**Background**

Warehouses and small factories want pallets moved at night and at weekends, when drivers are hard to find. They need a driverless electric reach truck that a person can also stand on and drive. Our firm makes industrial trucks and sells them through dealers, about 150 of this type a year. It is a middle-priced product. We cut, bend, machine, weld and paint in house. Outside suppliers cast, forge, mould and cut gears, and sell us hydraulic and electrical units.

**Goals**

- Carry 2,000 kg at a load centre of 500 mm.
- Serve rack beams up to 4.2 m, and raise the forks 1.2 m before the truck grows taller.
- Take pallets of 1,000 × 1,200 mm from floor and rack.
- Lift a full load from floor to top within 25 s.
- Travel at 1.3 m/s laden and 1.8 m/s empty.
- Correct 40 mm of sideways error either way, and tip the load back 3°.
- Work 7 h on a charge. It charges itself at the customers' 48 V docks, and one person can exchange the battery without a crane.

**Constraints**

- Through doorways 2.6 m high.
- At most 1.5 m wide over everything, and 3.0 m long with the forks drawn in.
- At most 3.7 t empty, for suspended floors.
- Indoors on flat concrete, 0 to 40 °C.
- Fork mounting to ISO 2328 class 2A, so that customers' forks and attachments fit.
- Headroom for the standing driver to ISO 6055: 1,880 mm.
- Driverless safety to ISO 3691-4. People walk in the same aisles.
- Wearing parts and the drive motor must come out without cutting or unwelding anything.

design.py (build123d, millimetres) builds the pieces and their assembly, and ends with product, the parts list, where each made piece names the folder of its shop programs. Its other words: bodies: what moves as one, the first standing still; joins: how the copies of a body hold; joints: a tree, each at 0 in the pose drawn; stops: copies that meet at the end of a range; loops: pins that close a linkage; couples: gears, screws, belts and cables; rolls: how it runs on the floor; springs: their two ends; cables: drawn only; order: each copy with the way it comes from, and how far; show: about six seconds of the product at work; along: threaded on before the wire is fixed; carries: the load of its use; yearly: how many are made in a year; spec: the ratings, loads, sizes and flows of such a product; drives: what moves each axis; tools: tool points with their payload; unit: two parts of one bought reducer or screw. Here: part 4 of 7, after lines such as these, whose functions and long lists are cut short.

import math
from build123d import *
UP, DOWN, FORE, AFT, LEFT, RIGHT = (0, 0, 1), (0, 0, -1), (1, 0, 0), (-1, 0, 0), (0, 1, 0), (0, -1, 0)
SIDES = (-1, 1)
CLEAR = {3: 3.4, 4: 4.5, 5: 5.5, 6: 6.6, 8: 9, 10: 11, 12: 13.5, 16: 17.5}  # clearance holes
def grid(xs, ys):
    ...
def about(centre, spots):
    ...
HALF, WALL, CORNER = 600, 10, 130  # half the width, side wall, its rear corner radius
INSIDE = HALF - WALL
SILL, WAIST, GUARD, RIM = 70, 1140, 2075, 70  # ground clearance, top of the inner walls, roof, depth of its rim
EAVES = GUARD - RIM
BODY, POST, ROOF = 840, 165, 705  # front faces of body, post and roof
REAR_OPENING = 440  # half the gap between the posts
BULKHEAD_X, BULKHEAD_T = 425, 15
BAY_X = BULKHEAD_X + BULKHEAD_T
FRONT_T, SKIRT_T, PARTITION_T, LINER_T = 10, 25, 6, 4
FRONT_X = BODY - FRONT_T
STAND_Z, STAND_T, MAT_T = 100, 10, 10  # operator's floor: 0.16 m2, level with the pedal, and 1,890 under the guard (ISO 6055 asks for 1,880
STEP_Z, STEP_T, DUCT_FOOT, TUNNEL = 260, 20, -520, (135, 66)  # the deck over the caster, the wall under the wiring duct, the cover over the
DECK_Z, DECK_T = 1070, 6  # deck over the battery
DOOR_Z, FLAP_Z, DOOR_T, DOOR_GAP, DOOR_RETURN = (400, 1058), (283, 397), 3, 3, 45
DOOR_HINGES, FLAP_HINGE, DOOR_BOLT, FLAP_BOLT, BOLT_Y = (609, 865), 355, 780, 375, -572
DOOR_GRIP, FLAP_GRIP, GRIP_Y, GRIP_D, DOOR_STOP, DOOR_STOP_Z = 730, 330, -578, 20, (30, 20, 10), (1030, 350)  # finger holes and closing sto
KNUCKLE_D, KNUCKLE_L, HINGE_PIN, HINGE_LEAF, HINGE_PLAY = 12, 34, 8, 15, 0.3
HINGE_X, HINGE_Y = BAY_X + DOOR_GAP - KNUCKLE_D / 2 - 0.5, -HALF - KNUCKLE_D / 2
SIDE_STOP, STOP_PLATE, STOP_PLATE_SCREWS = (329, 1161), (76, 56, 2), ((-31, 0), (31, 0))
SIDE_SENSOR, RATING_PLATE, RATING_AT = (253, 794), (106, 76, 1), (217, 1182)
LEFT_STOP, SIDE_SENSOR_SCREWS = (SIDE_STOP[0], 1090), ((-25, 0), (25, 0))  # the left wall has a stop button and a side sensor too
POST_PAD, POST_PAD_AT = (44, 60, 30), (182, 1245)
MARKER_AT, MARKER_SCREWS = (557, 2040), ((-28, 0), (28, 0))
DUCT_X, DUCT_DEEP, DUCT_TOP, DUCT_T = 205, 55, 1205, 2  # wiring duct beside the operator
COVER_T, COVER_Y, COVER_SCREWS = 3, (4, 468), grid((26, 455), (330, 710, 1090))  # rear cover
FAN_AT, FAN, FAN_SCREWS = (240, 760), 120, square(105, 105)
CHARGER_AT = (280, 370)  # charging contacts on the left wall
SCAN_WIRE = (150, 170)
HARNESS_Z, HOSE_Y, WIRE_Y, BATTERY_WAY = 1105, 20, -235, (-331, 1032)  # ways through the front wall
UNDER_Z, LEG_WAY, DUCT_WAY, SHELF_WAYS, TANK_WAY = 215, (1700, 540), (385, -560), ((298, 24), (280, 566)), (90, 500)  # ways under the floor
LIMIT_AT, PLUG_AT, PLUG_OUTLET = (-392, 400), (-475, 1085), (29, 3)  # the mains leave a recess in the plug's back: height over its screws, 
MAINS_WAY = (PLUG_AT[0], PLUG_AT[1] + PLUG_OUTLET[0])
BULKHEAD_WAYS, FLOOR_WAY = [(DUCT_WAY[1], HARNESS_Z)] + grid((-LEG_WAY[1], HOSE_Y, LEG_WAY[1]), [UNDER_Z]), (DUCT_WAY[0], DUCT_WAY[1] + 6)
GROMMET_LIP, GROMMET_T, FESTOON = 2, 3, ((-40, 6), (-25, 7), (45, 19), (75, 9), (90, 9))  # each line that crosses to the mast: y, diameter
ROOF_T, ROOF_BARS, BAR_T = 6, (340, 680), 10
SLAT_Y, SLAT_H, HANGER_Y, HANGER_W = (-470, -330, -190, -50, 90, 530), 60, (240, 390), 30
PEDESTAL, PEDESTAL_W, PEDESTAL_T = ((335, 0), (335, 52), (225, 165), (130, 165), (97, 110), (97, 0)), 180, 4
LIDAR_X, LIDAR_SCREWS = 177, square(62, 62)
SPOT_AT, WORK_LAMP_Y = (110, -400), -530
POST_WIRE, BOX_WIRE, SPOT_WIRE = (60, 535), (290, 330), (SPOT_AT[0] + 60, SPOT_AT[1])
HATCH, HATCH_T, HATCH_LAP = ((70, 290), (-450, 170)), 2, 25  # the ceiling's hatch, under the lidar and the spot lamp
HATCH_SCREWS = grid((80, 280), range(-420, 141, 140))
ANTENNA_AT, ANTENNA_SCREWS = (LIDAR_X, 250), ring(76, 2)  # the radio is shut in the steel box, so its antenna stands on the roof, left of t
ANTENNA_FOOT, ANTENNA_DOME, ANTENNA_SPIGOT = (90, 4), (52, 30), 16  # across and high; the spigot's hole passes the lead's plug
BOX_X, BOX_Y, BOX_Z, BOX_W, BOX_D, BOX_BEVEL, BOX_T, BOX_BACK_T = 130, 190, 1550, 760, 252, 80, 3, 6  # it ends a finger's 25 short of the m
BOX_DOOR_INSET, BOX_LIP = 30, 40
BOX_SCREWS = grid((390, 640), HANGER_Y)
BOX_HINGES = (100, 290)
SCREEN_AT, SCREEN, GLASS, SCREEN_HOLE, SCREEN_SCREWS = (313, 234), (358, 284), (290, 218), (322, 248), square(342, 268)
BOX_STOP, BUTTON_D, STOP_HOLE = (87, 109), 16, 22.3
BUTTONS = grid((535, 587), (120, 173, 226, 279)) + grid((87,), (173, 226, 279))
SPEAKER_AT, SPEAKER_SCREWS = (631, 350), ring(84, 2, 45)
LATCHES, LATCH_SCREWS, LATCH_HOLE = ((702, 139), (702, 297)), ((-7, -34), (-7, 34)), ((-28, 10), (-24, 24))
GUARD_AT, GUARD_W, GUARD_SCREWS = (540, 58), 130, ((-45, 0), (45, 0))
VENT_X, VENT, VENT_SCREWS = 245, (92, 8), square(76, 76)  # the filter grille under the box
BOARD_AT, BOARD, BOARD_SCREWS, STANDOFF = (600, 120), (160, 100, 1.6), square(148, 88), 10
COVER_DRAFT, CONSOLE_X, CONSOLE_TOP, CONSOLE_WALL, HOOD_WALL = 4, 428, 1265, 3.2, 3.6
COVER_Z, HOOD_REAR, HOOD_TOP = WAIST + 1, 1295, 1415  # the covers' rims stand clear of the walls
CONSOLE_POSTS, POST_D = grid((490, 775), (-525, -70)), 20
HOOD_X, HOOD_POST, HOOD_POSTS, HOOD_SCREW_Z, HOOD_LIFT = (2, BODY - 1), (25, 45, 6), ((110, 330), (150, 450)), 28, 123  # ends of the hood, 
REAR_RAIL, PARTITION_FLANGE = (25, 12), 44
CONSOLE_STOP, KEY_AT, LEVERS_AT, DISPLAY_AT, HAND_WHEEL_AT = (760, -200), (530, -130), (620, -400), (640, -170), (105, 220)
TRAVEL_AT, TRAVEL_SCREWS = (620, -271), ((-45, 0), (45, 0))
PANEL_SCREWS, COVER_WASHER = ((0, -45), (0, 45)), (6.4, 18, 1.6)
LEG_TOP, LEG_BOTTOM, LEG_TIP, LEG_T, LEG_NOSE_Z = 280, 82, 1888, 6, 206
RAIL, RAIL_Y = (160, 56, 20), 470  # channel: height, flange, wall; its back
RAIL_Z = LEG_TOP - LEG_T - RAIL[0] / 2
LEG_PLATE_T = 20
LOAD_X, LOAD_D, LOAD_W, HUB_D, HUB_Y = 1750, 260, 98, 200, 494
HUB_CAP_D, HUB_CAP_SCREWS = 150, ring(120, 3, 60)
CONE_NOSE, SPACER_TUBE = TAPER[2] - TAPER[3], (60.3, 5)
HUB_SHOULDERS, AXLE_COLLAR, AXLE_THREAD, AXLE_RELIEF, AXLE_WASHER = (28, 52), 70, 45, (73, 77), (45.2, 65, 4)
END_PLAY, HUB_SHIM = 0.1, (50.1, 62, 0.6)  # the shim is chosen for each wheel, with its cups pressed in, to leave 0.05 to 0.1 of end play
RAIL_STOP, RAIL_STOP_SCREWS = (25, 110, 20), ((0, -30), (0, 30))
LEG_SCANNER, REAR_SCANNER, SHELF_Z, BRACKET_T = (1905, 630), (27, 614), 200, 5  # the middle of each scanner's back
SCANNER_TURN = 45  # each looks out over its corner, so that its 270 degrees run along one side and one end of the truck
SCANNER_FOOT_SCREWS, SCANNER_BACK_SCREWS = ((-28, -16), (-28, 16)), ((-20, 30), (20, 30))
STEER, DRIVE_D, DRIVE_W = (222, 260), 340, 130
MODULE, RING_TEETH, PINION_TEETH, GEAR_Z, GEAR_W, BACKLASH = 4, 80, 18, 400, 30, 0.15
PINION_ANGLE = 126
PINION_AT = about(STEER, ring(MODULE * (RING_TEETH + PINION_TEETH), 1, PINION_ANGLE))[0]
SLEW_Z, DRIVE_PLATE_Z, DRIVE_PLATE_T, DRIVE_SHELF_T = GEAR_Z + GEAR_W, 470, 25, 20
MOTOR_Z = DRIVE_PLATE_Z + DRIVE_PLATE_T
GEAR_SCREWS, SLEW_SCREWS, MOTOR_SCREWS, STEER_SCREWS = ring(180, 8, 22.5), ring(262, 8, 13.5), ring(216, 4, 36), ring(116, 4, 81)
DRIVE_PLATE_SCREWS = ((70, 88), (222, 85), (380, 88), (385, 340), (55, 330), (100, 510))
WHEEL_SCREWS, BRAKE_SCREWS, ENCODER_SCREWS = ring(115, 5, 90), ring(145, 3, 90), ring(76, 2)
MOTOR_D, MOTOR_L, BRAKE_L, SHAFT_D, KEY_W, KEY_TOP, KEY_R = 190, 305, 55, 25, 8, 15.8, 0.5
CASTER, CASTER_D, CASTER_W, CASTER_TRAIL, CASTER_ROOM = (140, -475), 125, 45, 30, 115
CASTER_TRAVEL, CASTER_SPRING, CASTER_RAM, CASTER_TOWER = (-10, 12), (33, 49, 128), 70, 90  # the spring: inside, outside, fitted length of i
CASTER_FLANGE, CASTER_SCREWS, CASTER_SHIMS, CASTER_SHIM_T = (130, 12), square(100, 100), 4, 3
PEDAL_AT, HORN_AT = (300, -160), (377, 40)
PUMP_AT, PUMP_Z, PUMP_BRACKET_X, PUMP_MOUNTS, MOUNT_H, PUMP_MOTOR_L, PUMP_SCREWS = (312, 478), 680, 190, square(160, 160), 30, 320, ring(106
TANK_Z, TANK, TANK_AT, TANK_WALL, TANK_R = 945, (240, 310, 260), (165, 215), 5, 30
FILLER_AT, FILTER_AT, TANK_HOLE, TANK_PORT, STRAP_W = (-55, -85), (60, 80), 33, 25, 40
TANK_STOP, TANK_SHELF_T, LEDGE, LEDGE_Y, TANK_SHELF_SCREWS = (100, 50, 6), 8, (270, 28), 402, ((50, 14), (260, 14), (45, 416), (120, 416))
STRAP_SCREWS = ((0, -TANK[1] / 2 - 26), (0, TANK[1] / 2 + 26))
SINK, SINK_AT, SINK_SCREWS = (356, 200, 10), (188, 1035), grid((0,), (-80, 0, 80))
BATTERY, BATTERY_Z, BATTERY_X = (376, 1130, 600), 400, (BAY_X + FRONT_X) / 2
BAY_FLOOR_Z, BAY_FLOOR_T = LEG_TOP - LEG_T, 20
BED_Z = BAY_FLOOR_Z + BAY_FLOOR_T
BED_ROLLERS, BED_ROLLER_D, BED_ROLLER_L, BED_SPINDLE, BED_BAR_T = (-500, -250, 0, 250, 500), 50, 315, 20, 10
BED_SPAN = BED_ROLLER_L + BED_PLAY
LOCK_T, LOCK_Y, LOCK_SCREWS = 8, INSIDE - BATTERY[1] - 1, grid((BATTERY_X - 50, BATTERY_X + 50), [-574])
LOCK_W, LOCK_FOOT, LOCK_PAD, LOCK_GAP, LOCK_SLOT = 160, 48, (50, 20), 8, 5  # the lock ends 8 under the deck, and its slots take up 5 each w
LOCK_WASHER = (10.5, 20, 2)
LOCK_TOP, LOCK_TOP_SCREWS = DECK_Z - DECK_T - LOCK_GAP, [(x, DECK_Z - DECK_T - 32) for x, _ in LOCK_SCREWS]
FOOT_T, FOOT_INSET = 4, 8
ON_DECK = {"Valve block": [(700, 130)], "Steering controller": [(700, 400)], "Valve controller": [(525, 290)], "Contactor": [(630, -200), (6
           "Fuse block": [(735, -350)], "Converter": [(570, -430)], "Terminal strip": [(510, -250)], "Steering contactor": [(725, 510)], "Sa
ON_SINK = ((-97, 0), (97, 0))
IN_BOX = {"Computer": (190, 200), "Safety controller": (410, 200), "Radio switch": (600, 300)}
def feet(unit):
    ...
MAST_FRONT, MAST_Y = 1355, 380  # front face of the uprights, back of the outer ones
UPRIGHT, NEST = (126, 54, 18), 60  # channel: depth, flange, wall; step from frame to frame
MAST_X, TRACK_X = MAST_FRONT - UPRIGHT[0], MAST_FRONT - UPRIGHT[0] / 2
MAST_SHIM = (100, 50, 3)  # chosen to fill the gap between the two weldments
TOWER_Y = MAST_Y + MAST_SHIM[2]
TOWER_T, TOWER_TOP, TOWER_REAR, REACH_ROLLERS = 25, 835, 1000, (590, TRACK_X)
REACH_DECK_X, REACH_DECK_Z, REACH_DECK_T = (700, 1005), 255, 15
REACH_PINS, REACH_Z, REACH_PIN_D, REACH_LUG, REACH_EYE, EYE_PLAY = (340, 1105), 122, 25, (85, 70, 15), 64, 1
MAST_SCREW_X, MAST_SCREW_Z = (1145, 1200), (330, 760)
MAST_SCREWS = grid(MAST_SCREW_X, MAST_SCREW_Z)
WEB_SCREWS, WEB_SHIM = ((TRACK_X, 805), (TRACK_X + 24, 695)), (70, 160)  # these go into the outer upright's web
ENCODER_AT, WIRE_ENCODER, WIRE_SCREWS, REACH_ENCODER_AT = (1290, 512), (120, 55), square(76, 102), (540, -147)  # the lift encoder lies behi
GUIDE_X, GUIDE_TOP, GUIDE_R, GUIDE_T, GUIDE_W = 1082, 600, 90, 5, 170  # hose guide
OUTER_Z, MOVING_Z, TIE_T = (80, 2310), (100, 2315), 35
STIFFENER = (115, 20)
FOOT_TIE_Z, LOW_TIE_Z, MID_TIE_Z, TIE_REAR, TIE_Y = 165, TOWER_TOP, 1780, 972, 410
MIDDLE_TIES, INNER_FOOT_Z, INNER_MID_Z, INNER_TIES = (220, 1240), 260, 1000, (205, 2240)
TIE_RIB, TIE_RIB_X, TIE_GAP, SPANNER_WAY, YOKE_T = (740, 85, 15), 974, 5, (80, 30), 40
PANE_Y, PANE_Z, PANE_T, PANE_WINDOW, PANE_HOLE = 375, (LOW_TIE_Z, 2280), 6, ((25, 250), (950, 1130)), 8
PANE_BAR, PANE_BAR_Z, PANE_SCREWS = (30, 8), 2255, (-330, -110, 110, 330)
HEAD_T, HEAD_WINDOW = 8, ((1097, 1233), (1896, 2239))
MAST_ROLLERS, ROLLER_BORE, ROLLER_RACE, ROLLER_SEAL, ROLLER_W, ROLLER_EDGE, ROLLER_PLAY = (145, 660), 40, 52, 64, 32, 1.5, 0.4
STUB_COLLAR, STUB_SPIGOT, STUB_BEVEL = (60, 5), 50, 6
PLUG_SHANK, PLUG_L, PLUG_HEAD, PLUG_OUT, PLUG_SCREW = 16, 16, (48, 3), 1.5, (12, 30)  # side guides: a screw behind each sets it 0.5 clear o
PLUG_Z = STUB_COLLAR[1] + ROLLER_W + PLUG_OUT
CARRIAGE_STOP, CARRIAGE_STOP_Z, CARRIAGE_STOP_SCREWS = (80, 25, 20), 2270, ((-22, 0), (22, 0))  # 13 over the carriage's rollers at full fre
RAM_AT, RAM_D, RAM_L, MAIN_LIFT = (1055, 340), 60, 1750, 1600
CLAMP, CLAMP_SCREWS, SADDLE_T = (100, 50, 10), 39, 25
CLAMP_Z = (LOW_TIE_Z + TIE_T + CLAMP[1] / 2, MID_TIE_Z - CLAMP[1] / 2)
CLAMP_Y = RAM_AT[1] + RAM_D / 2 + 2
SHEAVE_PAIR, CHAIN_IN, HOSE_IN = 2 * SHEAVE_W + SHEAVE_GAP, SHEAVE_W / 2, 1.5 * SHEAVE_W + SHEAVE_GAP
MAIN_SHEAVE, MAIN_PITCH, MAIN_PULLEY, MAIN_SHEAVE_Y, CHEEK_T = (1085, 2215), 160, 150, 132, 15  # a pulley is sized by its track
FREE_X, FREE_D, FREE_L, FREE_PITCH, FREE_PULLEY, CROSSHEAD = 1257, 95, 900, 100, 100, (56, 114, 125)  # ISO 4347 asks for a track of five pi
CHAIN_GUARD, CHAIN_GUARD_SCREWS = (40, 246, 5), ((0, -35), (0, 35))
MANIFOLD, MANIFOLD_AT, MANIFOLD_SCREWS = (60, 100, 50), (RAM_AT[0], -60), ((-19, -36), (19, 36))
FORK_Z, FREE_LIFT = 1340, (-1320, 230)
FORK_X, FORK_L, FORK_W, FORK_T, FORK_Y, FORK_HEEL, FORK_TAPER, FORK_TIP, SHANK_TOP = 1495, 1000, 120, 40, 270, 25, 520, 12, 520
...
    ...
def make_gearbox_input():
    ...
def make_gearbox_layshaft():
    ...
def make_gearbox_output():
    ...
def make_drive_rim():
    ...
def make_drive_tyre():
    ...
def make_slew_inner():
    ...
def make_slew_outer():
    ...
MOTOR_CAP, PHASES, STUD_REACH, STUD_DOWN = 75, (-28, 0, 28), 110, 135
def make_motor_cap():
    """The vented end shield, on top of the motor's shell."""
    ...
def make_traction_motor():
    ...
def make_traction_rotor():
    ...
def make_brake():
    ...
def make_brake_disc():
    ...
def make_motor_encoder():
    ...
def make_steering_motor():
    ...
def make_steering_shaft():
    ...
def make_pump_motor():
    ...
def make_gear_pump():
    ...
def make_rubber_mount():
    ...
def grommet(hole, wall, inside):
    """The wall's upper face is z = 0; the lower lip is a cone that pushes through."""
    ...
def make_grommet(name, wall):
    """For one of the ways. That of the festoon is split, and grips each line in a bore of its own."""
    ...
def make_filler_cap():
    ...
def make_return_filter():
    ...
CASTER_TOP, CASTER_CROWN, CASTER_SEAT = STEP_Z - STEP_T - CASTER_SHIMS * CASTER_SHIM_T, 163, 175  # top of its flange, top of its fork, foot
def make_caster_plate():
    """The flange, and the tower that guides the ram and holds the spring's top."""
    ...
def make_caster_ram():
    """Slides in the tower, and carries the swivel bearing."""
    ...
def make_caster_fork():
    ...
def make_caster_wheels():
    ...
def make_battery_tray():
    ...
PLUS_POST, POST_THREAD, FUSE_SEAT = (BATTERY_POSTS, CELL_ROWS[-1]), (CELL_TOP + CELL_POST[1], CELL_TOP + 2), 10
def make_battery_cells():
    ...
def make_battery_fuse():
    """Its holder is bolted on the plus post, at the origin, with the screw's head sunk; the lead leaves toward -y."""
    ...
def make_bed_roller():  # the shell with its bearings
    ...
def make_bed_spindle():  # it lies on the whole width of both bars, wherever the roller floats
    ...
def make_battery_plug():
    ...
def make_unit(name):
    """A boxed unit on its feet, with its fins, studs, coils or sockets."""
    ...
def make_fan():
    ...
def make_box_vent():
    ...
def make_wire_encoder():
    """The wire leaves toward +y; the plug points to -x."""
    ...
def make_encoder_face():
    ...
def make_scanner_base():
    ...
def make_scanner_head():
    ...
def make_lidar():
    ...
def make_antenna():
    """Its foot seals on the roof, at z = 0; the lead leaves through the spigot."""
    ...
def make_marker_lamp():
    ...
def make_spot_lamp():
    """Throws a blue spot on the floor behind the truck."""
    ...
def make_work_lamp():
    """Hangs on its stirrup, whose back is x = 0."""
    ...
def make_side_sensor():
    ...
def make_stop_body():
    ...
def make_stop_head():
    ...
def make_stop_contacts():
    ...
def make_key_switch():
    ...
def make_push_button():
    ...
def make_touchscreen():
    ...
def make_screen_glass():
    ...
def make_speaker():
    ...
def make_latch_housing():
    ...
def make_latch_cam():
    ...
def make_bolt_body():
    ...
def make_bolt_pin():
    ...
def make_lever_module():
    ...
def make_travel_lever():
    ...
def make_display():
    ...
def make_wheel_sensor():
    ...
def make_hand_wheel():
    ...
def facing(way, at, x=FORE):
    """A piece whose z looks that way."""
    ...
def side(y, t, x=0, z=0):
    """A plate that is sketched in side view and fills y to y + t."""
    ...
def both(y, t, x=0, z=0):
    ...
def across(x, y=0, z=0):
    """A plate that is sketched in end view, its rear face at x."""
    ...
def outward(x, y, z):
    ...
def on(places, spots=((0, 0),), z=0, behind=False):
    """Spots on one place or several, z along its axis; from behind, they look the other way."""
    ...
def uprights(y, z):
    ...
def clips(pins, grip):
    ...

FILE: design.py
FLOOR = Pos(0, 0, 0)
ON_STEER, ON_MOTOR, ON_CASTER = Pos(*STEER), Pos(*STEER, MOTOR_Z), Pos(*CASTER)
ON_PINION = Pos(*PINION_AT, MOTOR_Z)
PINION_TURN = Rot(0, 0, PINION_ANGLE + 180 - 180 / PINION_TEETH)
ON_WHEEL = facing(RIGHT, (*STEER, AXLE_Z))
ON_PUMP = Pos(*PUMP_AT, PUMP_Z + MOUNT_H)
ON_TANK = Pos(*TANK_AT, TANK_Z)
ON_SINK_PLATE = facing(AFT, (BULKHEAD_X - SINK[2], *SINK_AT), RIGHT)
ON_HUBS = outward(LOAD_X, HUB_Y, LOAD_D / 2)
ON_RAIL_STOPS = [facing((0, -s, 0), (x, s * (RAIL_Y - RAIL[2]), RAIL_Z)) for x in RAIL_STOPS for s in SIDES]
ON_SCANNERS = ([Pos(LEG_SCANNER[0], s * LEG_SCANNER[1], SHELF_Z) * Rot(0, 0, s * SCANNER_TURN) * Rot(180, 0, 0) for s in SIDES]
               + [Pos(REAR_SCANNER[0], s * REAR_SCANNER[1], SHELF_Z) * Rot(0, 0, s * (180 - SCANNER_TURN)) * Rot(180, 0, 0) for s in SIDES])
ON_RIGHT_WALL, ON_FRONT_WALL, ON_REAR = facing(RIGHT, (0, -HALF, 0)), across(BODY), across(-COVER_T)
ON_MARKERS = outward(MARKER_AT[0], HALF, MARKER_AT[1])
ON_LIDAR, ON_SPOT, ON_WORK_LAMP = Pos(LIDAR_X, 0, GUARD + PEDESTAL[2][1]), Pos(*SPOT_AT, GUARD), Pos(ROOF_BARS[1] + BAR_T, WORK_LAMP_Y, GUARD - RIM / 2 - 10)
ON_ANTENNA = Pos(*ANTENNA_AT, GUARD)
ON_CONSOLE, ON_HAND_WHEEL = Pos(0, 0, CONSOLE_TOP), Pos(*HAND_WHEEL_AT, HOOD_REAR)
ON_COVER_POSTS = on(ON_CONSOLE, CONSOLE_POSTS) + hood_screw_places()
ON_BOX_BACK, ON_BOX_DOOR = (facing(RIGHT, (BOX_X, y, BOX_Z)) for y in (BOX_Y + BOX_D - BOX_BACK_T, BOX_Y - DOOR_T))
ON_VENT = facing(DOWN, (VENT_X, BOX_Y + BOX_T + BOX_INSIDE / 2, BOX_Z))
ON_BATTERY, ON_LOCK = Pos(BATTERY_X, LOCK_Y + BATTERY[1] / 2 + 0.5, BATTERY_Z), on(facing(RIGHT, (0, LOCK_Y - LOCK_T, 0)), LOCK_TOP_SCREWS)
ON_BATTERY_FUSE = ON_BATTERY * Pos(*PLUS_POST, POST_THREAD[0])
ON_PANE = across(TIE_REAR - PANE_T)
ON_PANE_SCREWS = on(ON_PANE, PANE_SPOTS, behind=True)
ON_BOARD, ON_LATCHES = ON_BOX_BACK * Pos(*BOARD_AT), on(ON_BOX_DOOR, LATCHES)
ON_STOP_PLATES, ON_SIDE_SENSORS = [facing((0, s, 0), (x, s * HALF, z)) for s, (x, z) in zip(SIDES, (SIDE_STOP, LEFT_STOP))], outward(SIDE_SENSOR[0], HALF, SIDE_SENSOR[1])
ON_STOPS = on(ON_STOP_PLATES, z=STOP_PLATE[2]) + [ON_BOX_DOOR * Pos(*BOX_STOP), ON_CONSOLE * Pos(*CONSOLE_STOP)]
ON_BOLTS = on(ON_FRONT_WALL, [(BOLT_Y, DOOR_BOLT), (BOLT_Y, FLAP_BOLT)])
BOX_HINGE = (BOX_X + BOX_DOOR_INSET - HINGE_LEAF, BOX_Y - KNUCKLE_D / 2)
HINGES = [Pos(HINGE_X, HINGE_Y, z) for z in (*DOOR_HINGES, FLAP_HINGE)] + [Pos(*BOX_HINGE, BOX_Z + z) for z in BOX_HINGES]
FRAME_LEAVES = [p * Rot(0, 180, 0) for p in HINGES[:-1] + on(HINGES[-1], z=KNUCKLE_L + HINGE_PLAY)]  # the box's upper leaf lies over the door's, and keeps the door down
DOOR_LEAVES, ON_HINGE_PINS = HINGES[:-1] + on(HINGES[-1], z=-KNUCKLE_L), on(HINGES[:-1], z=KNUCKLE_L) + on(HINGES[-1], z=KNUCKLE_L + HINGE_PLAY)

ON_UNITS = {**{unit: on(FLOOR, spots, DECK_Z) for unit, spots in ON_DECK.items()}, **{unit: on(ON_BOX_BACK, [at]) for unit, at in IN_BOX.items()},
            "Motor controller": on(ON_SINK_PLATE, ON_SINK), "Charging contacts": [facing(LEFT, (CHARGER_AT[0], HALF, CHARGER_AT[1]))],
            "Horn": [Pos(*HORN_AT, MOTOR_Z + DRIVE_SHELF_T)], "Presence pedal": [Pos(*PEDAL_AT, STAND_Z)], "Limit switch": on(ON_FRONT_WALL, [LIMIT_AT]),
            "Selector valve": [across(CROSS_X + CARRIAGE_T, 0, FORK_Z + sum(CROSS_HIGH) / 2)],
            **{unit: [facing(AFT, (BAR_X - UPPER_BAR[0], y, FORK_Z + BAR_SENSOR_Z), RIGHT)] for unit, y in BAR_SENSORS.items()}}
ON_ENCODERS = [facing(RIGHT, (ENCODER_AT[0], -TOWER_Y - TOWER_T, ENCODER_AT[1])), facing(DOWN, (*REACH_ENCODER_AT, BAY_FLOOR_Z), LEFT)]
ON_REACH_PINS = [facing(RIGHT, (x, 0, REACH_Z)) for x in REACH_PINS]
ON_REACH_RAM = facing(FORE, (REACH_PINS[0], 0, REACH_Z), UP)
ON_STUBS = [facing((0, s, 0), (x, s * y, z)) for y, spots in ((TOWER_Y + TOWER_T, grid(REACH_ROLLERS, [RAIL_Z])), (MIDDLE_Y, grid([TRACK_X], MAST_ROLLERS)), (INNER_Y, grid([TRACK_X], MAST_ROLLERS)),
                                                               (CARRIAGE_Y + CARRIAGE_T, [(TRACK_X, FORK_Z + z) for z in CARRIAGE_ROLLERS])) for s in SIDES for x, z in spots]
ON_ROLLERS = on(ON_STUBS, z=STUB_COLLAR[1])
ON_BED = [across(BATTERY_X, y, BATTERY_Z - BED_ROLLER_D / 2) for y in BED_ROLLERS]
ON_RAMS = [Pos(RAM_AT[0], s * RAM_AT[1], RAM_FOOT) * Rot(0, 0, 90 + 90 * s) for s in SIDES]
ON_SHIMS = [p for z in MAST_SCREW_Z for p in outward(sum(MAST_SCREW_X) / 2, MAST_Y, z)]
ON_CARRIAGE_STOPS = on(outward(TRACK_X, INNER_Y - UPRIGHT[2], CARRIAGE_STOP_Z), behind=True)
ON_CLAMPS = [p for z in CLAMP_Z for p in outward(RAM_AT[0], CLAMP_Y, z)]
ON_FREE_RAM = Pos(FREE_X, 0, FREE_FOOT)
ON_MAIN_SHEAVES, ON_FREE_SHEAVES = outward(MAIN_SHEAVE[0], MAIN_SHEAVE_Y, MAIN_SHEAVE[1]), outward(FREE_X, FREE_SHEAVE_Y, FREE_SHEAVE_Z)
ON_SHEAVE_PINS, ON_AXLE = on(ON_MAIN_SHEAVES, z=SHEAVE_PAIR / 2), [facing(RIGHT, (FREE_X, 0, FREE_SHEAVE_Z))]
ON_CHAIN_GUARD = Pos(FREE_X, 0, CROSSHEAD_Z + CROSSHEAD[2])
LUG_Z, LUG_T = FORK_Z + ANCHOR_LUG_Z, 25
ANCHORS = [(Pos(x, s * y, z + t), t) for x, y, z, t in ((MAIN_STRANDS[0], MAIN_CHAIN_Y, MID_TIE_Z, TIE_T), (MAIN_STRANDS[1], MAIN_CHAIN_Y, INNER_FOOT_Z, TIE_T),
                                                        (FREE_STRANDS[0], FREE_CHAIN_Y, INNER_MID_Z, YOKE_T), (FREE_STRANDS[1], FREE_CHAIN_Y, LUG_Z, LUG_T)) for s in SIDES]
ON_TILT_RAMS = [facing(FORE, (CROSS_X, s * TILT_Y, FORK_Z + TILT_PIN_AT[1]), UP) for s in SIDES]
ON_TILT_PINS = outward(TILT_PIN_AT[0], TILT_Y, FORK_Z + TILT_PIN_AT[1])
PIVOT = (TILT_AT[0], 0, FORK_Z + TILT_AT[1])
ON_SET_SCREWS = on(Pos(*PIVOT), grid([0], span(2 * TILT_Y)))
ON_SHIFT_RAM = across(SHIFT_AT[0] - SHIFT_FOOT, 0, FORK_Z + SHIFT_AT[1])
ON_SHOES = [across(SHOE_X, s * TILT_Y, FORK_Z + PAD_Z) for s in SIDES]
ON_SHIFT_BUSHES = [facing((0, s, 0), (PIVOT[0], s * (SHIFT_Y - BUSH_FLANGE[1]), PIVOT[2]), UP) for s in SIDES]
ON_NIPPLES = (on(FLOOR, grid(PIVOT[:1], span(2 * SHIFT_Y + SHIFT_T)), FORK_Z + SHIFT_TOP)
              + on(FLOOR, grid([BAR_X - LOWER_BAR[0] / 2], span(2 * GREASE_Y)), FORK_Z + BAR_LOW + LOWER_BAR[1]))
ON_BACKREST = facing(RIGHT, (0, -BACKREST_Y - BACKREST_T, FORK_Z))
ON_SHIELD, ON_CAMERA = across(BAR_X, 0, FORK_Z), across(BAR_X - CAMERA[2], 0, FORK_Z + CAMERA_Z)
ON_FORK_LATCHES = [Pos(BAR_X - LATCH_X, s * FORK_Y, FORK_Z + BAR_TOP + HOOK_H) for s in SIDES]
BACKREST_MID = sum(BACKREST_X) / 2

GROMMETS = {  # the wall's thickness, the pieces that hold them, and where each lip lies
    "Bulkhead": (BULKHEAD_T, ["Bulkhead-1"], on(across(BAY_X), BULKHEAD_WAYS)),
    "Floor": (STEP_T, ["Caster deck-1"], on(FLOOR, [FLOOR_WAY], STEP_Z - STEP_T, True)),
    "Shelf": (DRIVE_SHELF_T, ["Drive shelf-1"], on(FLOOR, SHELF_WAYS, MOTOR_Z + DRIVE_SHELF_T)),
    "Suction": (TANK_SHELF_T, ["Shelf corner-1"], on(FLOOR, [TANK_WAY], LEDGE_Z + TANK_SHELF_T)),
    "Leg": (LEG_T, ["Right leg cover-1", "Left leg cover-1"], on(FLOOR, grid(LEG_WAY[:1], span(2 * LEG_WAY[1])), LEG_TOP)),
    "Side": (WALL, ["Right wall-1", "Left wall-1"], outward(SCAN_WIRE[0], HALF, SCAN_WIRE[1])),
    "Switch": (FRONT_T, ["Front wall-1"], on(ON_FRONT_WALL, [(WIRE_Y, HARNESS_Z)])),
    "Battery": (FRONT_T, ["Front wall-1"], on(ON_FRONT_WALL, [BATTERY_WAY])),
    "Mains": (FRONT_T, ["Front wall-1"], on(across(FRONT_X), [MAINS_WAY], behind=True)),
    "Hose": (FRONT_T, ["Front wall-1"], on(ON_FRONT_WALL, [(HOSE_Y, HARNESS_Z)])),
    "Box": (2 * BOX_T, ["Ceiling-1"], on(FLOOR, [BOX_WIRE], EAVES - BOX_T, True)),
    "Roof": (ROOF_T, ["Roof plate-1"], on(FLOOR, [SPOT_WIRE], GUARD)),
}

FIXINGS = {  # what is screwed on: the screw, and where each head bears; each goes in with medium thread-locker, which has no piece
    "hub caps": ("Button screw M6x12", on(ON_HUBS, HUB_CAP_SCREWS, LOAD_W + 3)),
    "caster": ("Cap screw M12x45", on(ON_CASTER, CASTER_SCREWS, STEP_Z)),
    "drive wheel": ("Cap screw M12x35", on(ON_WHEEL, WHEEL_SCREWS, 20)),
    "ring gear": ("Cap screw M10x70", on(ON_STEER, GEAR_SCREWS, SLEW_Z + 23)),
    "slewing ring": ("Cap screw M10x45", on(ON_MOTOR, SLEW_SCREWS)),
    "traction motor": ("Cap screw M10x35", on(ON_MOTOR, MOTOR_SCREWS, 15)),
    "brake": ("Cap screw M6x70", on(ON_MOTOR, BRAKE_SCREWS, MOTOR_L + BRAKE_L)),
    "motor encoder": ("Cap screw M4x10", on(ON_MOTOR, ENCODER_SCREWS, MOTOR_L + BRAKE_L + 4)),
    "steering motor": ("Cap screw M8x35", on(ON_PINION, STEER_SCREWS, 12)),
    "pinion": ("Cap screw M8x20", on(Pos(*PINION_AT), z=GEAR_Z - 6, behind=True)),
    "drive plate": ("Cap screw M12x40", on(FLOOR, DRIVE_PLATE_SCREWS, MOTOR_Z + DRIVE_SHELF_T)),
    "pump": ("Cap screw M10x30", on(ON_PUMP, PUMP_SCREWS, -15, True)),
    "pump motor": ("Cap screw M8x25", on(ON_PUMP, PUMP_MOUNTS, 15)),
    "tank shelf": ("Cap screw M8x16", on(FLOOR, TANK_SHELF_SCREWS, TANK_Z)),
    "tank strap": ("Cap screw M6x10", on(ON_TANK, STRAP_SCREWS, 2)),
    "heat sink plate": ("Cap screw M8x20", on(ON_SINK_PLATE, SINK_SCREWS)),
    **{unit: ("Cap screw M6x12" if unit == "Motor controller" else "Cap screw M6x10", on(places, feet(unit), FOOT_T)) for unit, places in ON_UNITS.items()},
    "battery fuse": ("Cap screw M10x25", on([ON_BATTERY_FUSE], z=FUSE_SEAT)),
    "battery lock": ("Cap screw M10x25", on(FLOOR, LOCK_SCREWS, BED_Z + LOCK_T)),
    "battery lock top": ("Cap screw M10x25", on(ON_LOCK, z=LOCK_WASHER[2])),
    "battery plug": ("Cap screw M6x45", on(ON_FRONT_WALL * Pos(*PLUG_AT), [(-15, 0), (15, 0)], 35)),
    "rear cover": ("Button screw M6x10", on(ON_REAR, COVER_SCREWS, behind=True)),
    "fan": ("Button screw M4x12", on(ON_REAR * Pos(*FAN_AT), FAN_SCREWS, behind=True)),
    "stop plates": ("Button screw M4x10", on(ON_STOPS[:2], STOP_PLATE_SCREWS)),
    "side sensors": ("Cap screw M3x8", on(ON_SIDE_SENSORS, SIDE_SENSOR_SCREWS, 3)),
    "marker lamps": ("Cap screw M5x20", on(ON_MARKERS, MARKER_SCREWS, 12)),
    **{f"scanner {k}": ("Cap screw M4x10", on(p * across(-BRACKET_T), SCANNER_BACK_SCREWS, behind=True)) for k, p in enumerate(ON_SCANNERS, 1)},
    "scanner brackets": ("Button screw M6x12", on(ON_SCANNERS, SCANNER_FOOT_SCREWS, BRACKET_T)),
    "home stops": ("Cap screw M10x35", on(ON_RAIL_STOPS[:2], RAIL_STOP_SCREWS, RAIL_STOP[2])),
    "end stops": ("Cap screw M10x35", on(ON_RAIL_STOPS[2:], RAIL_STOP_SCREWS, RAIL_STOP[2])),
    "console": ("Button screw M6x16", on(ON_COVER_POSTS[:4], z=COVER_WASHER[2])),
    "hood": ("Button screw M6x12", on(ON_COVER_POSTS[4:], z=COVER_WASHER[2])),
    "levers and display": ("Cap screw M4x10", on(ON_CONSOLE, about(LEVERS_AT, PANEL_SCREWS) + about(DISPLAY_AT, PANEL_SCREWS) + about(TRAVEL_AT, TRAVEL_SCREWS), -CONSOLE_WALL, True)),
    "hand wheel": ("Cap screw M4x10", on(ON_HAND_WHEEL, PANEL_SCREWS, -HOOD_WALL, True)),
    "lidar": ("Cap screw M4x8", on(ON_LIDAR, LIDAR_SCREWS, 4)),
    "antenna": ("Cap screw M4x10", on(ON_ANTENNA, ANTENNA_SCREWS, ANTENNA_FOOT[1])),
    "ceiling hatch": ("Button screw M4x10", on(FLOOR, HATCH_SCREWS, EAVES - HATCH_T, True)),
    "spot lamp": ("Cap screw M6x10", on(ON_SPOT, z=4)),
    "work lamp": ("Cap screw M8x12", on(ON_WORK_LAMP * across(4))),
    "control box": ("Cap screw M8x20", on(FLOOR, BOX_SCREWS, EAVES - BOX_T, True)),
    "box vent": ("Button screw M4x12", on(ON_VENT, VENT_SCREWS, VENT[1])),
    "screen": ("Cap screw M4x10", on(ON_BOX_DOOR * Pos(*SCREEN_AT), SCREEN_SCREWS, -DOOR_T, True)),
    "speaker": ("Button screw M4x10", on(ON_BOX_DOOR * Pos(*SPEAKER_AT), SPEAKER_SCREWS)),
    "key guard": ("Button screw M3x6", on(ON_BOX_DOOR * Pos(*GUARD_AT), GUARD_SCREWS, 2)),
    "latches": ("Button screw M3x8", on(ON_LATCHES, LATCH_SCREWS, 5)),
    "board": ("Cap screw M3x6", on(ON_BOARD, BOARD_SCREWS, STANDOFF + BOARD[2])),
    "mast": ("Cap screw M16x45", [p for x, z in MAST_SCREWS for p in outward(x, TOWER_Y + TOWER_T, z)]),
    "mast webs": ("Cap screw M12x40", [p for x, z in WEB_SCREWS for p in outward(x, TOWER_Y + TOWER_T, z)]),
    "mast screen": ("Button screw M6x16", on(ON_PANE_SCREWS, z=COVER_WASHER[2])),
    "main barrels": ("Cap screw M12x55", on(ON_RAMS, z=-TIE_T, behind=True)),
    "main rods": ("Cap screw M12x55", on(ON_RAMS, z=RAM_TOP + TIE_T)),
    "free barrel": ("Cap screw M12x55", on(ON_FREE_RAM, z=-TIE_T, behind=True)),
    "chain guard": ("Cap screw M8x20", on(ON_CHAIN_GUARD, CHAIN_GUARD_SCREWS, CHAIN_GUARD[2])),
    "carriage stops": ("Cap screw M10x35", on(ON_CARRIAGE_STOPS, CARRIAGE_STOP_SCREWS, CARRIAGE_STOP[2])),
    "saddles": ("Cap screw M8x25", on(ON_CLAMPS, [(s * CLAMP_SCREWS, 0) for s in SIDES], CLAMP[2])),
    "barrel setting": ("Cap screw M10x20", on(ON_CLAMPS, z=18)),
    "manifold": ("Cap screw M8x65", on(Pos(*MANIFOLD_AT, RAM_FOOT), MANIFOLD_SCREWS, MANIFOLD[2])),
    "lift encoder": ("Cap screw M6x70", on(ON_ENCODERS[0], WIRE_SCREWS, WIRE_ENCODER[1])),
    "reach encoder": ("Cap screw M6x70", on(ON_ENCODERS[1], WIRE_SCREWS, WIRE_ENCODER[1])),
    "tilt barrels": ("Cap screw M8x35", on(ON_TILT_RAMS, TILT_SCREWS, CARRIAGE_T)),
    "shift barrel": ("Cap screw M10x25", on(ON_SHIFT_RAM, SHIFT_SCREWS, 10)),
    "slide pads": ("Cap screw M6x16", on(ON_SHOES, PAD_SCREWS, behind=True)),
    "keepers": ("Cap screw M12x55", on(across(BAR_X, 0, FORK_Z), grid(span(2 * KEEPER_Y), KEEPER_SCREWS))),
    "backrest": ("Cap screw M16x30", [p for x, z in BACKREST_SCREWS for p in outward(x, BACKREST_Y + BACKREST_T, FORK_Z + z)]),
    "camera shield": ("Cap screw M10x25", on(ON_SHIELD, SHIELD_SCREWS, SHIELD_T)),
    "camera": ("Cap screw M5x45", on(ON_CAMERA, CAMERA_SCREWS, behind=True)),
    "spare fixing": ("Cap screw M8x10", on(ON_BACKREST, [SPARE_SCREW])),
    "fork sensor": ("Cap screw M4x30", on(ON_BACKREST * Pos(*GREEN_AT), [(-18, 0), (18, 0)], 22)),
}


def copies(piece, places):
    return [place * piece for place in places]


def screws(name):
    return copies(make_screw(name), [place for screw, places in FIXINGS.values() if screw == name for place in places])


def grommets(name):
    wall, _, places = GROMMETS[name]
    return copies(make_grommet(name, wall), places)


def units(name):
    return copies(make_unit(name), ON_UNITS[name])


if __name__ == "__main__":
    assembly = Compound(children=[
        across(BULKHEAD_X) * make_bulkhead(),  # Bulkhead-1
        Pos(0, -HALF, 0) * make_right_wall(),  # Right wall-1
        Pos(0, HALF, 0) * make_left_wall(),  # Left wall-1
        across(FRONT_X) * make_front_wall(),  # Front wall-1
        *copies(make_door_stop(), [across(FRONT_X - DOOR_STOP[2], DOOR_RETURN - HALF + 0.2 + DOOR_STOP[0] / 2, z) for z in DOOR_STOP_Z]),  # Door stop
        across(0) * make_rear_skirt(),  # Rear skirt-1
        across(0, (REAR_OPENING + PARTITION_FLANGE) / 2, WAIST - REAR_RAIL[0] / 2) * make_rear_rail(),  # Rear rail-1
        FLOOR * make_partition(),  # Partition-1
        Pos(0, 0, STAND_Z - STAND_T) * make_stand_floor(),  # Stand floor-1
        Pos(0, 0, STAND_Z) * make_well_side(),  # Well side-1
        Pos(0, 0, STEP_Z - STEP_T) * make_caster_deck(),  # Caster deck-1
        Pos(TUNNEL_X, -PARTITION_T, STEP_Z) * Rot(180, 0, 0) * make_tunnel(),  # Tunnel-1
        Pos(TUNNEL_X, -PARTITION_T, STEP_Z + DUCT_T) * Rot(180, 0, 0) * make_tunnel_cap(),  # Tunnel cap-1
        Pos(0, 0, MOTOR_Z) * make_drive_shelf(),  # Drive shelf-1
        Pos(*LEDGE_AT, LEDGE_Z) * make_shelf_ledge(),  # Shelf ledge-1
        Pos(0, 0, LEDGE_Z) * make_shelf_corner(),  # Shelf corner-1
        Pos(0, 0, TANK_Z - TANK_SHELF_T) * make_tank_shelf(),  # Tank shelf-1
        *copies(make_tank_stop(), [facing((s, 0, 0), (TANK_AT[0] + s * (TANK[0] / 2 + 0.2), TANK_AT[1], TANK_Z + TANK_STOP[1] / 2), LEFT) for s in SIDES]),  # Tank stop
        Pos(*PUMP_AT, PUMP_Z) * make_pump_bracket(),  # Pump bracket-1
        Pos(0, 0, BAY_FLOOR_Z) * make_bay_floor(),  # Bay floor-1
        *copies(make_roller_bar(), [across(x, 0, BED_Z) for x in (BATTERY_X - BED_SPAN / 2 - BED_BAR_T, BATTERY_X + BED_SPAN / 2)]),  # Roller bar
        Pos(0, 0, DECK_Z - DECK_T) * make_deck(),  # Deck-1
        side(LOCK_Y, LOCK_PAD[1], BATTERY_X, DECK_Z - DECK_T) * make_lock_pad(),  # Lock pad-1
        *copies(make_console_post(), on(FLOOR, CONSOLE_POSTS, DECK_Z)),  # Console post
        *copies(make_hood_post(), on(hood_screw_places(), z=-HOOD_WALL - HOOD_POST[2])),  # Hood post
        Pos(DUCT_X, -INSIDE, STEP_Z) * make_wiring_duct(),  # Wiring duct-1
        Pos(DUCT_X, -INSIDE, DUCT_TOP) * make_duct_cap(),  # Duct cap-1
        *copies(make_post_liner(), [facing((LINER_RUN[1], -s * LINER_RUN[0], 0), (WALL + LINER_RUN[0] / 2, s * (INSIDE - LINER_RUN[1] / 2), (WAIST + EAVES) / 2), (LINER_RUN[0], s * LINER_RUN[1], 0)) for s in SIDES]),  # Post liner
        Pos(0, 0, EAVES) * make_ceiling(),  # Ceiling-1
        Pos(0, 0, EAVES - HATCH_T) * make_ceiling_hatch(),  # Ceiling hatch-1
        Pos(0, 0, GUARD - ROOF_T) * make_roof_plate(),  # Roof plate-1
        across(0, 0, GUARD - RIM / 2) * make_rear_beam(),  # Rear beam-1
        *copies(make_roof_bar(), [across(x, 0, GUARD - RIM / 2) for x in ROOF_BARS]),  # Roof bar
        *copies(make_roof_slat(), [Pos(ROOF_BARS[1] - SLAT_L / 2, y, GUARD - SLAT_H) for y in SLAT_Y]),  # Roof slat
        *copies(make_box_hanger(), [Pos(ROOF_BARS[1] - SLAT_L / 2, y, EAVES) for y in HANGER_Y]),  # Box hanger
        Pos(0, 0, GUARD) * make_pedestal(),  # Pedestal-1
        *copies(make_pedestal_side(), both(PEDESTAL_W / 2, PEDESTAL_T, 0, GUARD)),  # Pedestal side
        *copies(make_scanner_shelf(), [Pos(0, 0, SHELF_Z + 6) * Rot(180, 0, 0), Pos(0, 0, SHELF_Z)]),  # Scanner shelf
        *copies(make_tip_shelf(), [Pos(0, 0, SHELF_Z + 6) * Rot(180, 0, 0), Pos(0, 0, SHELF_Z)]),  # Tip shelf
        *copies(make_leg_rail(), [facing(FORE, (BAY_X, s * RAIL_Y, RAIL_Z), (0, 0, s)) for s in SIDES]),  # Leg rail
        *copies(make_leg_plate(), both(RAIL_Y, LEG_PLATE_T)),  # Leg plate
        Pos(0, -HALF, 0) * make_right_leg_cover(),  # Right leg cover-1
        Pos(0, HALF, 0) * make_left_leg_cover(),  # Left leg cover-1
        *copies(make_leg_sole(), [Pos(BODY + SOLE_L / 2, s * (HALF - LEG_T - LEG_BOX / 2), LEG_BOTTOM) for s in SIDES]),  # Leg sole

        *copies(make_leg_nose(), [across(LEG_TIP - LEG_T, s * (HALF - LEG_T - LEG_BOX / 2), LEG_NOSE_Z) for s in SIDES]),  # Leg nose
        *copies(make_stub_axle(), ON_HUBS),  # Stub axle
        *copies(make_reach_lug(), [p for x in REACH_PINS for p in both(REACH_EYE / 2 + EYE_PLAY, REACH_LUG[2], x, REACH_Z)]),  # Reach lug
        *copies(make_hinge_leaf(), FRAME_LEAVES + DOOR_LEAVES),  # Hinge leaf
        *copies(make_hinge_pin(), ON_HINGE_PINS),  # Hinge pin
        Pos(BAY_X + DOOR_GAP, -HALF, 0) * make_battery_door(),  # Battery door-1
        Pos(BAY_X + DOOR_GAP, -HALF, 0) * make_roller_flap(),  # Roller flap-1
        *copies(make_bolt_body(), ON_BOLTS),  # Spring bolt
        *copies(make_bolt_pin(), ON_BOLTS),  # Spring bolt pin
        ON_REAR * make_rear_cover(),  # Rear cover-1
        across(0, *FAN_AT) * make_fan(),  # Fan-1
        Pos(0, 0, STAND_Z) * make_floor_mat(),  # Floor mat-1
        *copies(make_stop_plate(), ON_STOP_PLATES),  # Stop plate
        ON_RIGHT_WALL * Pos(*RATING_AT) * make_rating_plate(),  # Rating plate-1
        *copies(make_side_sensor(), ON_SIDE_SENSORS),  # Side sensor
        facing(LEFT, (POST_PAD_AT[0], -INSIDE, POST_PAD_AT[1])) * make_post_pad(),  # Post pad-1
        *copies(make_marker_lamp(), ON_MARKERS),  # Marker lamp
        ON_LIDAR * make_lidar(),  # Navigation lidar-1
        ON_ANTENNA * make_antenna(),  # Antenna-1
        ON_SPOT * make_spot_lamp(),  # Spot lamp-1
        ON_WORK_LAMP * make_work_lamp(),  # Work lamp-1
        *copies(make_scanner_bracket(), ON_SCANNERS),  # Scanner bracket
        *copies(make_scanner_base(), ON_SCANNERS),  # Scanner base
        *copies(make_scanner_head(), ON_SCANNERS),  # Scanner head
        *copies(make_stop_body(), ON_STOPS),  # Stop button body
        *copies(make_stop_head(), ON_STOPS),  # Stop button head
        *copies(make_stop_contacts(), ON_STOPS),  # Stop button contacts
        *copies(sleeve(22, 29, 6), [p * Pos(0, 0, -t - 6) for p, t in zip(ON_STOPS + on(ON_CONSOLE, [KEY_AT]), (STOP_PLATE[2], STOP_PLATE[2], DOOR_T, CONSOLE_WALL, CONSOLE_WALL))]),  # Fixing ring
        Pos(0, 0, COVER_Z) * make_console(),  # Console-1
        Pos(0, 0, COVER_Z) * make_hood(),  # Hood-1
        *copies(sleeve(*COVER_WASHER), ON_COVER_POSTS + ON_PANE_SCREWS),  # Cover washer
        ON_CONSOLE * Pos(*KEY_AT) * make_key_switch(),  # Key switch-1
        ON_CONSOLE * Pos(*LEVERS_AT) * make_lever_module(),  # Lever module-1
        ON_CONSOLE * Pos(*TRAVEL_AT) * make_travel_lever(),  # Travel lever-1
        ON_CONSOLE * Pos(*DISPLAY_AT) * make_display(),  # Display-1
        ON_HAND_WHEEL * make_wheel_sensor(),  # Steering sensor-1
        ON_HAND_WHEEL * make_hand_wheel(),  # Hand wheel-1
        ON_BOX_BACK * make_box_band(),  # Box band-1
        ON_BOX_BACK * Pos(0, 0, -BOX_BACK_T) * make_box_back(),  # Box back-1
        ON_BOX_BACK * Pos(0, 0, BOX_INSIDE) * make_box_frame(),  # Box frame-1
        Pos(BOX_X + BOX_W / 2, BOX_Y + BOX_T + BOX_INSIDE / 2, BOX_Z) * make_box_floor(),  # Box floor-1
        ON_VENT * make_box_vent(),  # Box vent-1
        ON_BOX_DOOR * Pos(0, 0, -DOOR_T) * make_box_door(),  # Box door-1
        ON_BOX_DOOR * Pos(*GUARD_AT) * make_key_guard(),  # Key guard-1
        ON_BOX_DOOR * Pos(*SCREEN_AT) * make_touchscreen(),  # Touchscreen-1
        ON_BOX_DOOR * Pos(*SCREEN_AT) * make_screen_glass(),  # Screen glass-1
        *copies(make_push_button(), on(ON_BOX_DOOR, BUTTONS)),  # Push button
        *copies(nut(BUTTON_D, 19, 4), on(ON_BOX_DOOR, BUTTONS, -DOOR_T, True)),  # Button nut
        ON_BOX_DOOR * Pos(*SPEAKER_AT, -DOOR_T) * Rot(180, 0, 90) * make_speaker(),  # Speaker-1
        *copies(make_latch_housing(), ON_LATCHES),  # Latch housing
        *copies(make_latch_cam(), ON_LATCHES),  # Latch cam
        *copies(make_standoff(), on(ON_BOARD, BOARD_SCREWS)),  # Standoff
        ON_BOARD * Pos(0, 0, STANDOFF) * make_interface_board(),  # Interface board-1
        *units("Computer"),  # Computer
        *units("Safety controller"),  # Safety controller
        *units("Radio switch"),  # Radio switch
        *units("Valve block"),  # Valve block
        *units("Steering controller"),  # Steering controller
        *units("Valve controller"),  # Valve controller
        *units("Contactor"),  # Contactor
        *units("Steering contactor"),  # Steering contactor
        *units("Safety relay"),  # Safety relay
        *units("Fuse block"),  # Fuse block
        *units("Converter"),  # Converter
        *units("Motor controller"),  # Motor controller
        *units("Charging contacts"),  # Charging contacts
        *units("Horn"),  # Horn
        *units("Presence pedal"),  # Presence pedal
        *units("Limit switch"),  # Limit switch
        *units("Terminal strip"),  # Terminal strip
        *units("Selector valve"),  # Selector valve
        *units("Tilt sensor"),  # Tilt sensor
        *units("Shift sensor"),  # Shift sensor
        ON_SINK_PLATE * Pos(0, 0, -SINK[2]) * make_heat_sink_plate(),  # Heat sink plate-1
        *copies(make_bed_roller(), ON_BED),  # Battery roller
        *copies(make_bed_spindle(), ON_BED),  # Battery roller spindle
        ON_BATTERY * make_battery_tray(),  # Battery tray-1
        ON_BATTERY * make_battery_cells(),  # Battery cells-1
        ON_BATTERY_FUSE * make_battery_fuse(),  # Battery fuse-1
        Pos(BATTERY_X, LOCK_Y, BED_Z) * make_battery_lock(),  # Battery lock-1
        *copies(sleeve(*LOCK_WASHER), ON_LOCK),  # Washer M10
        ON_FRONT_WALL * Pos(*PLUG_AT) * make_battery_plug(),  # Battery plug-1
        ON_TANK * make_oil_tank(),  # Oil tank-1
        ON_TANK * make_tank_strap(),  # Tank strap-1
        *copies(grommet(TANK_HOLE, TANK_WALL, TANK_PORT - 1), on(ON_TANK, [FILLER_AT, FILTER_AT], TANK[2])),  # Tank grommet
        *grommets("Bulkhead"),  # Bulkhead grommet
        *grommets("Floor"),  # Floor grommet
        *grommets("Shelf"),  # Shelf grommet
        *grommets("Suction"),  # Suction grommet
        *grommets("Leg"),  # Leg grommet
        *grommets("Side"),  # Side grommet
        *grommets("Switch"),  # Switch grommet
        *grommets("Battery"),  # Battery grommet
        *grommets("Mains"),  # Mains grommet
        *grommets("Hose"),  # Hose grommet
        *grommets("Box"),  # Box grommet
        *grommets("Roof"),  # Roof grommet
        ON_TANK * Pos(*FILLER_AT, TANK[2] + GROMMET_LIP) * make_filler_cap(),  # Filler cap-1
        ON_TANK * Pos(*FILTER_AT, TANK[2] + GROMMET_LIP) * make_return_filter(),  # Return filter-1
        *copies(make_rubber_mount(), on(ON_PUMP, PUMP_MOUNTS, -MOUNT_H)),  # Rubber mount
        ON_PUMP * make_pump_motor(),  # Pump motor-1
        ON_PUMP * Pos(0, 0, PUMP_MOTOR_L - MOTOR_CAP) * make_motor_cap(),  # Pump motor cap-1
        ON_PUMP * make_gear_pump(),  # Gear pump-1
        *copies(make_load_hub(), ON_HUBS),  # Load hub
        *copies(make_load_tyre(), ON_HUBS),  # Load tyre
        *copies(make_bearing_cup(), on(ON_HUBS, z=HUB_SHOULDERS[0], behind=True) + on(ON_HUBS, z=HUB_SHOULDERS[1])),  # Bearing cup
        *copies(make_bearing_cone(), on(ON_HUBS, z=HUB_SHOULDERS[0], behind=True) + on(ON_HUBS, z=HUB_SHOULDERS[1] + END_PLAY)),  # Bearing cone
        *copies(make_bearing_spacer(), on(ON_HUBS, z=HUB_SHOULDERS[0] - CONE_NOSE)),  # Bearing spacer
        *copies(sleeve(*HUB_SHIM), on(ON_HUBS, z=HUB_SHOULDERS[1] + END_PLAY + CONE_NOSE - HUB_SHIM[2])),  # Hub shim
        *copies(make_hub_seal(), ON_HUBS),  # Hub seal
        *copies(sleeve(*AXLE_WASHER), on(ON_HUBS, z=CONES[1])),  # Axle washer
        *copies(make_axle_nut(), on(ON_HUBS, z=CONES[1] + AXLE_WASHER[2])),  # Axle nut
        *copies(make_hub_cap(), on(ON_HUBS, z=LOAD_W)),  # Hub cap
        ON_CASTER * make_caster_plate(),  # Caster plate-1
        *copies(make_caster_shim(), [ON_CASTER * Pos(0, 0, CASTER_TOP + k * CASTER_SHIM_T) for k in range(CASTER_SHIMS)]),  # Caster shim
        ON_CASTER * Pos(0, 0, CASTER_SEAT) * sleeve(*CASTER_SPRING),  # Caster spring-1
        ON_CASTER * make_caster_ram(),  # Caster ram-1
        ON_CASTER * make_caster_fork(),  # Caster fork-1
        ON_CASTER * facing(RIGHT, (-CASTER_TRAIL, 0, CASTER_D / 2)) * make_caster_wheels(),  # Caster wheels-1
        Pos(0, 0, DRIVE_PLATE_Z) * make_drive_plate(),  # Drive plate-1
        ON_STEER * Pos(0, 0, SLEW_Z) * make_slew_outer(),  # Slewing outer ring-1
        ON_STEER * Pos(0, 0, SLEW_Z) * make_slew_inner(),  # Slewing inner ring-1
        ON_STEER * Pos(0, 0, GEAR_Z) * make_ring_gear(),  # Ring gear-1
        ON_STEER * make_gearbox_case(),  # Gearbox case-1
        ON_STEER * make_gearbox_input(),  # Gearbox input-1
        ON_STEER * make_gearbox_layshaft(),  # Gearbox layshaft-1
        ON_STEER * make_gearbox_output(),  # Gearbox output-1
        ON_WHEEL * make_drive_rim(),  # Drive rim-1
        ON_WHEEL * make_drive_tyre(),  # Drive tyre-1
        ON_MOTOR * make_traction_motor(),  # Traction motor-1
        ON_MOTOR * Pos(0, 0, MOTOR_L - MOTOR_CAP) * make_motor_cap(),  # Traction motor cap-1
        ON_MOTOR * make_traction_rotor(),  # Traction rotor-1
        ON_MOTOR * Pos(0, 0, MOTOR_L) * make_brake(),  # Brake-1
        ON_MOTOR * Pos(0, 0, MOTOR_L) * make_brake_disc(),  # Brake disc-1
        ON_MOTOR * Pos(0, 0, MOTOR_L + BRAKE_L) * make_motor_encoder(),  # Motor encoder-1
        ON_PINION * make_steering_motor(),  # Steering motor-1
        ON_PINION * PINION_TURN * make_steering_shaft(),  # Steering motor shaft-1
        Pos(*PINION_AT, GEAR_Z - 2) * PINION_TURN * make_steering_pinion(),  # Steering pinion-1
        Pos(*PINION_AT, GEAR_Z - 6) * sleeve(CLEAR[8], 40, 4),  # End washer-1
        *copies(make_rail_stop(), ON_RAIL_STOPS),  # Rail stop
        ON_REACH_RAM * make_reach_barrel(),  # Reach barrel-1
        ON_REACH_RAM * make_reach_rod(),  # Reach rod-1
        *copies(make_reach_pin(), ON_REACH_PINS),  # Reach pin
        *copies(circlip(REACH_PIN_D), clips(ON_REACH_PINS, REACH_GRIP)),  # Circlip 25
        *copies(make_reach_side(), both(TOWER_Y, TOWER_T)),  # Reach side
        *copies(make_mast_shim(), ON_SHIMS),  # Mast shim
        *copies(make_web_shim(), both(MAST_Y, MAST_SHIM[2])),  # Web shim
        Pos(sum(REACH_DECK_X) / 2, 0, REACH_DECK_Z) * make_reach_deck(),  # Reach deck-1
        across(REACH_PINS[1] + REACH_LUG[0], 0, (OUTER_Z[0] + FOOT_TIE_Z) / 2) * make_reach_beam(),  # Reach beam-1
        *copies(make_roller_stub(), ON_STUBS),  # Roller stub
        *copies(roller(RAIL[0] - 2 * RAIL[2]), ON_ROLLERS[:4]),  # Reach roller
        *copies(make_roller_race(), ON_ROLLERS[:4]),  # Reach roller race
        *copies(roller(UPRIGHT[0] - 2 * UPRIGHT[2]), ON_ROLLERS[4:]),  # Mast roller
        *copies(make_roller_race(), ON_ROLLERS[4:]),  # Mast roller race
        *copies(make_wear_plug(), on(ON_STUBS, z=PLUG_Z)),  # Wear plug
        *copies(make_plug_screw(), on(ON_STUBS, z=PLUG_Z - PLUG_L - PLUG_SCREW[1], behind=True)),  # Plug screw
        *copies(make_wire_encoder(), ON_ENCODERS),  # Wire encoder
        *copies(make_encoder_face(), ON_ENCODERS),  # Encoder face
        *copies(make_outer_upright(), uprights(MAST_Y, OUTER_Z[0])),  # Outer upright
        *copies(make_stiffener(), both(STIFFENER_Y, STIFFENER[1], MAST_X)),  # Stiffener
        Pos(0, 0, FOOT_TIE_Z) * make_foot_tie(),  # Foot tie-1
        Pos(0, 0, LOW_TIE_Z) * make_low_tie(),  # Low tie-1
        Pos(0, 0, MID_TIE_Z) * make_mid_tie(),  # Mid tie-1
        across(TIE_RIB_X, 0, MID_TIE_Z + TIE_T) * make_tie_rib(),  # Tie rib-1
        across(TIE_REAR, 0, PANE_BAR_Z) * make_screen_bar(),  # Screen bar-1
        ON_PANE * make_mast_screen(),  # Mast screen-1
        *copies(make_head_plate(), both(MAST_Y, HEAD_T)),  # Head plate
        *copies(make_clamp_plate(), ON_CLAMPS),  # Clamp plate
        *copies(nut(10, 16, 5), on(ON_CLAMPS, z=CLAMP[2]) + on(ON_SET_SCREWS, z=TILT_EYE)),  # Lock nut
        *copies(make_saddle(), [Pos(RAM_AT[0], s * RAM_AT[1], z - SADDLE_T / 2) * Rot(0, 0, 90 - 90 * s) for z in CLAMP_Z for s in SIDES]),  # Saddle
        Pos(GUIDE_X, HOSE_Y, 0) * make_hose_guide(),  # Hose guide-1
        Pos(*MANIFOLD_AT, RAM_FOOT) * make_manifold(),  # Manifold-1
        *copies(make_main_barrel(), ON_RAMS),  # Main barrel
        *copies(make_main_rod(), ON_RAMS),  # Main rod
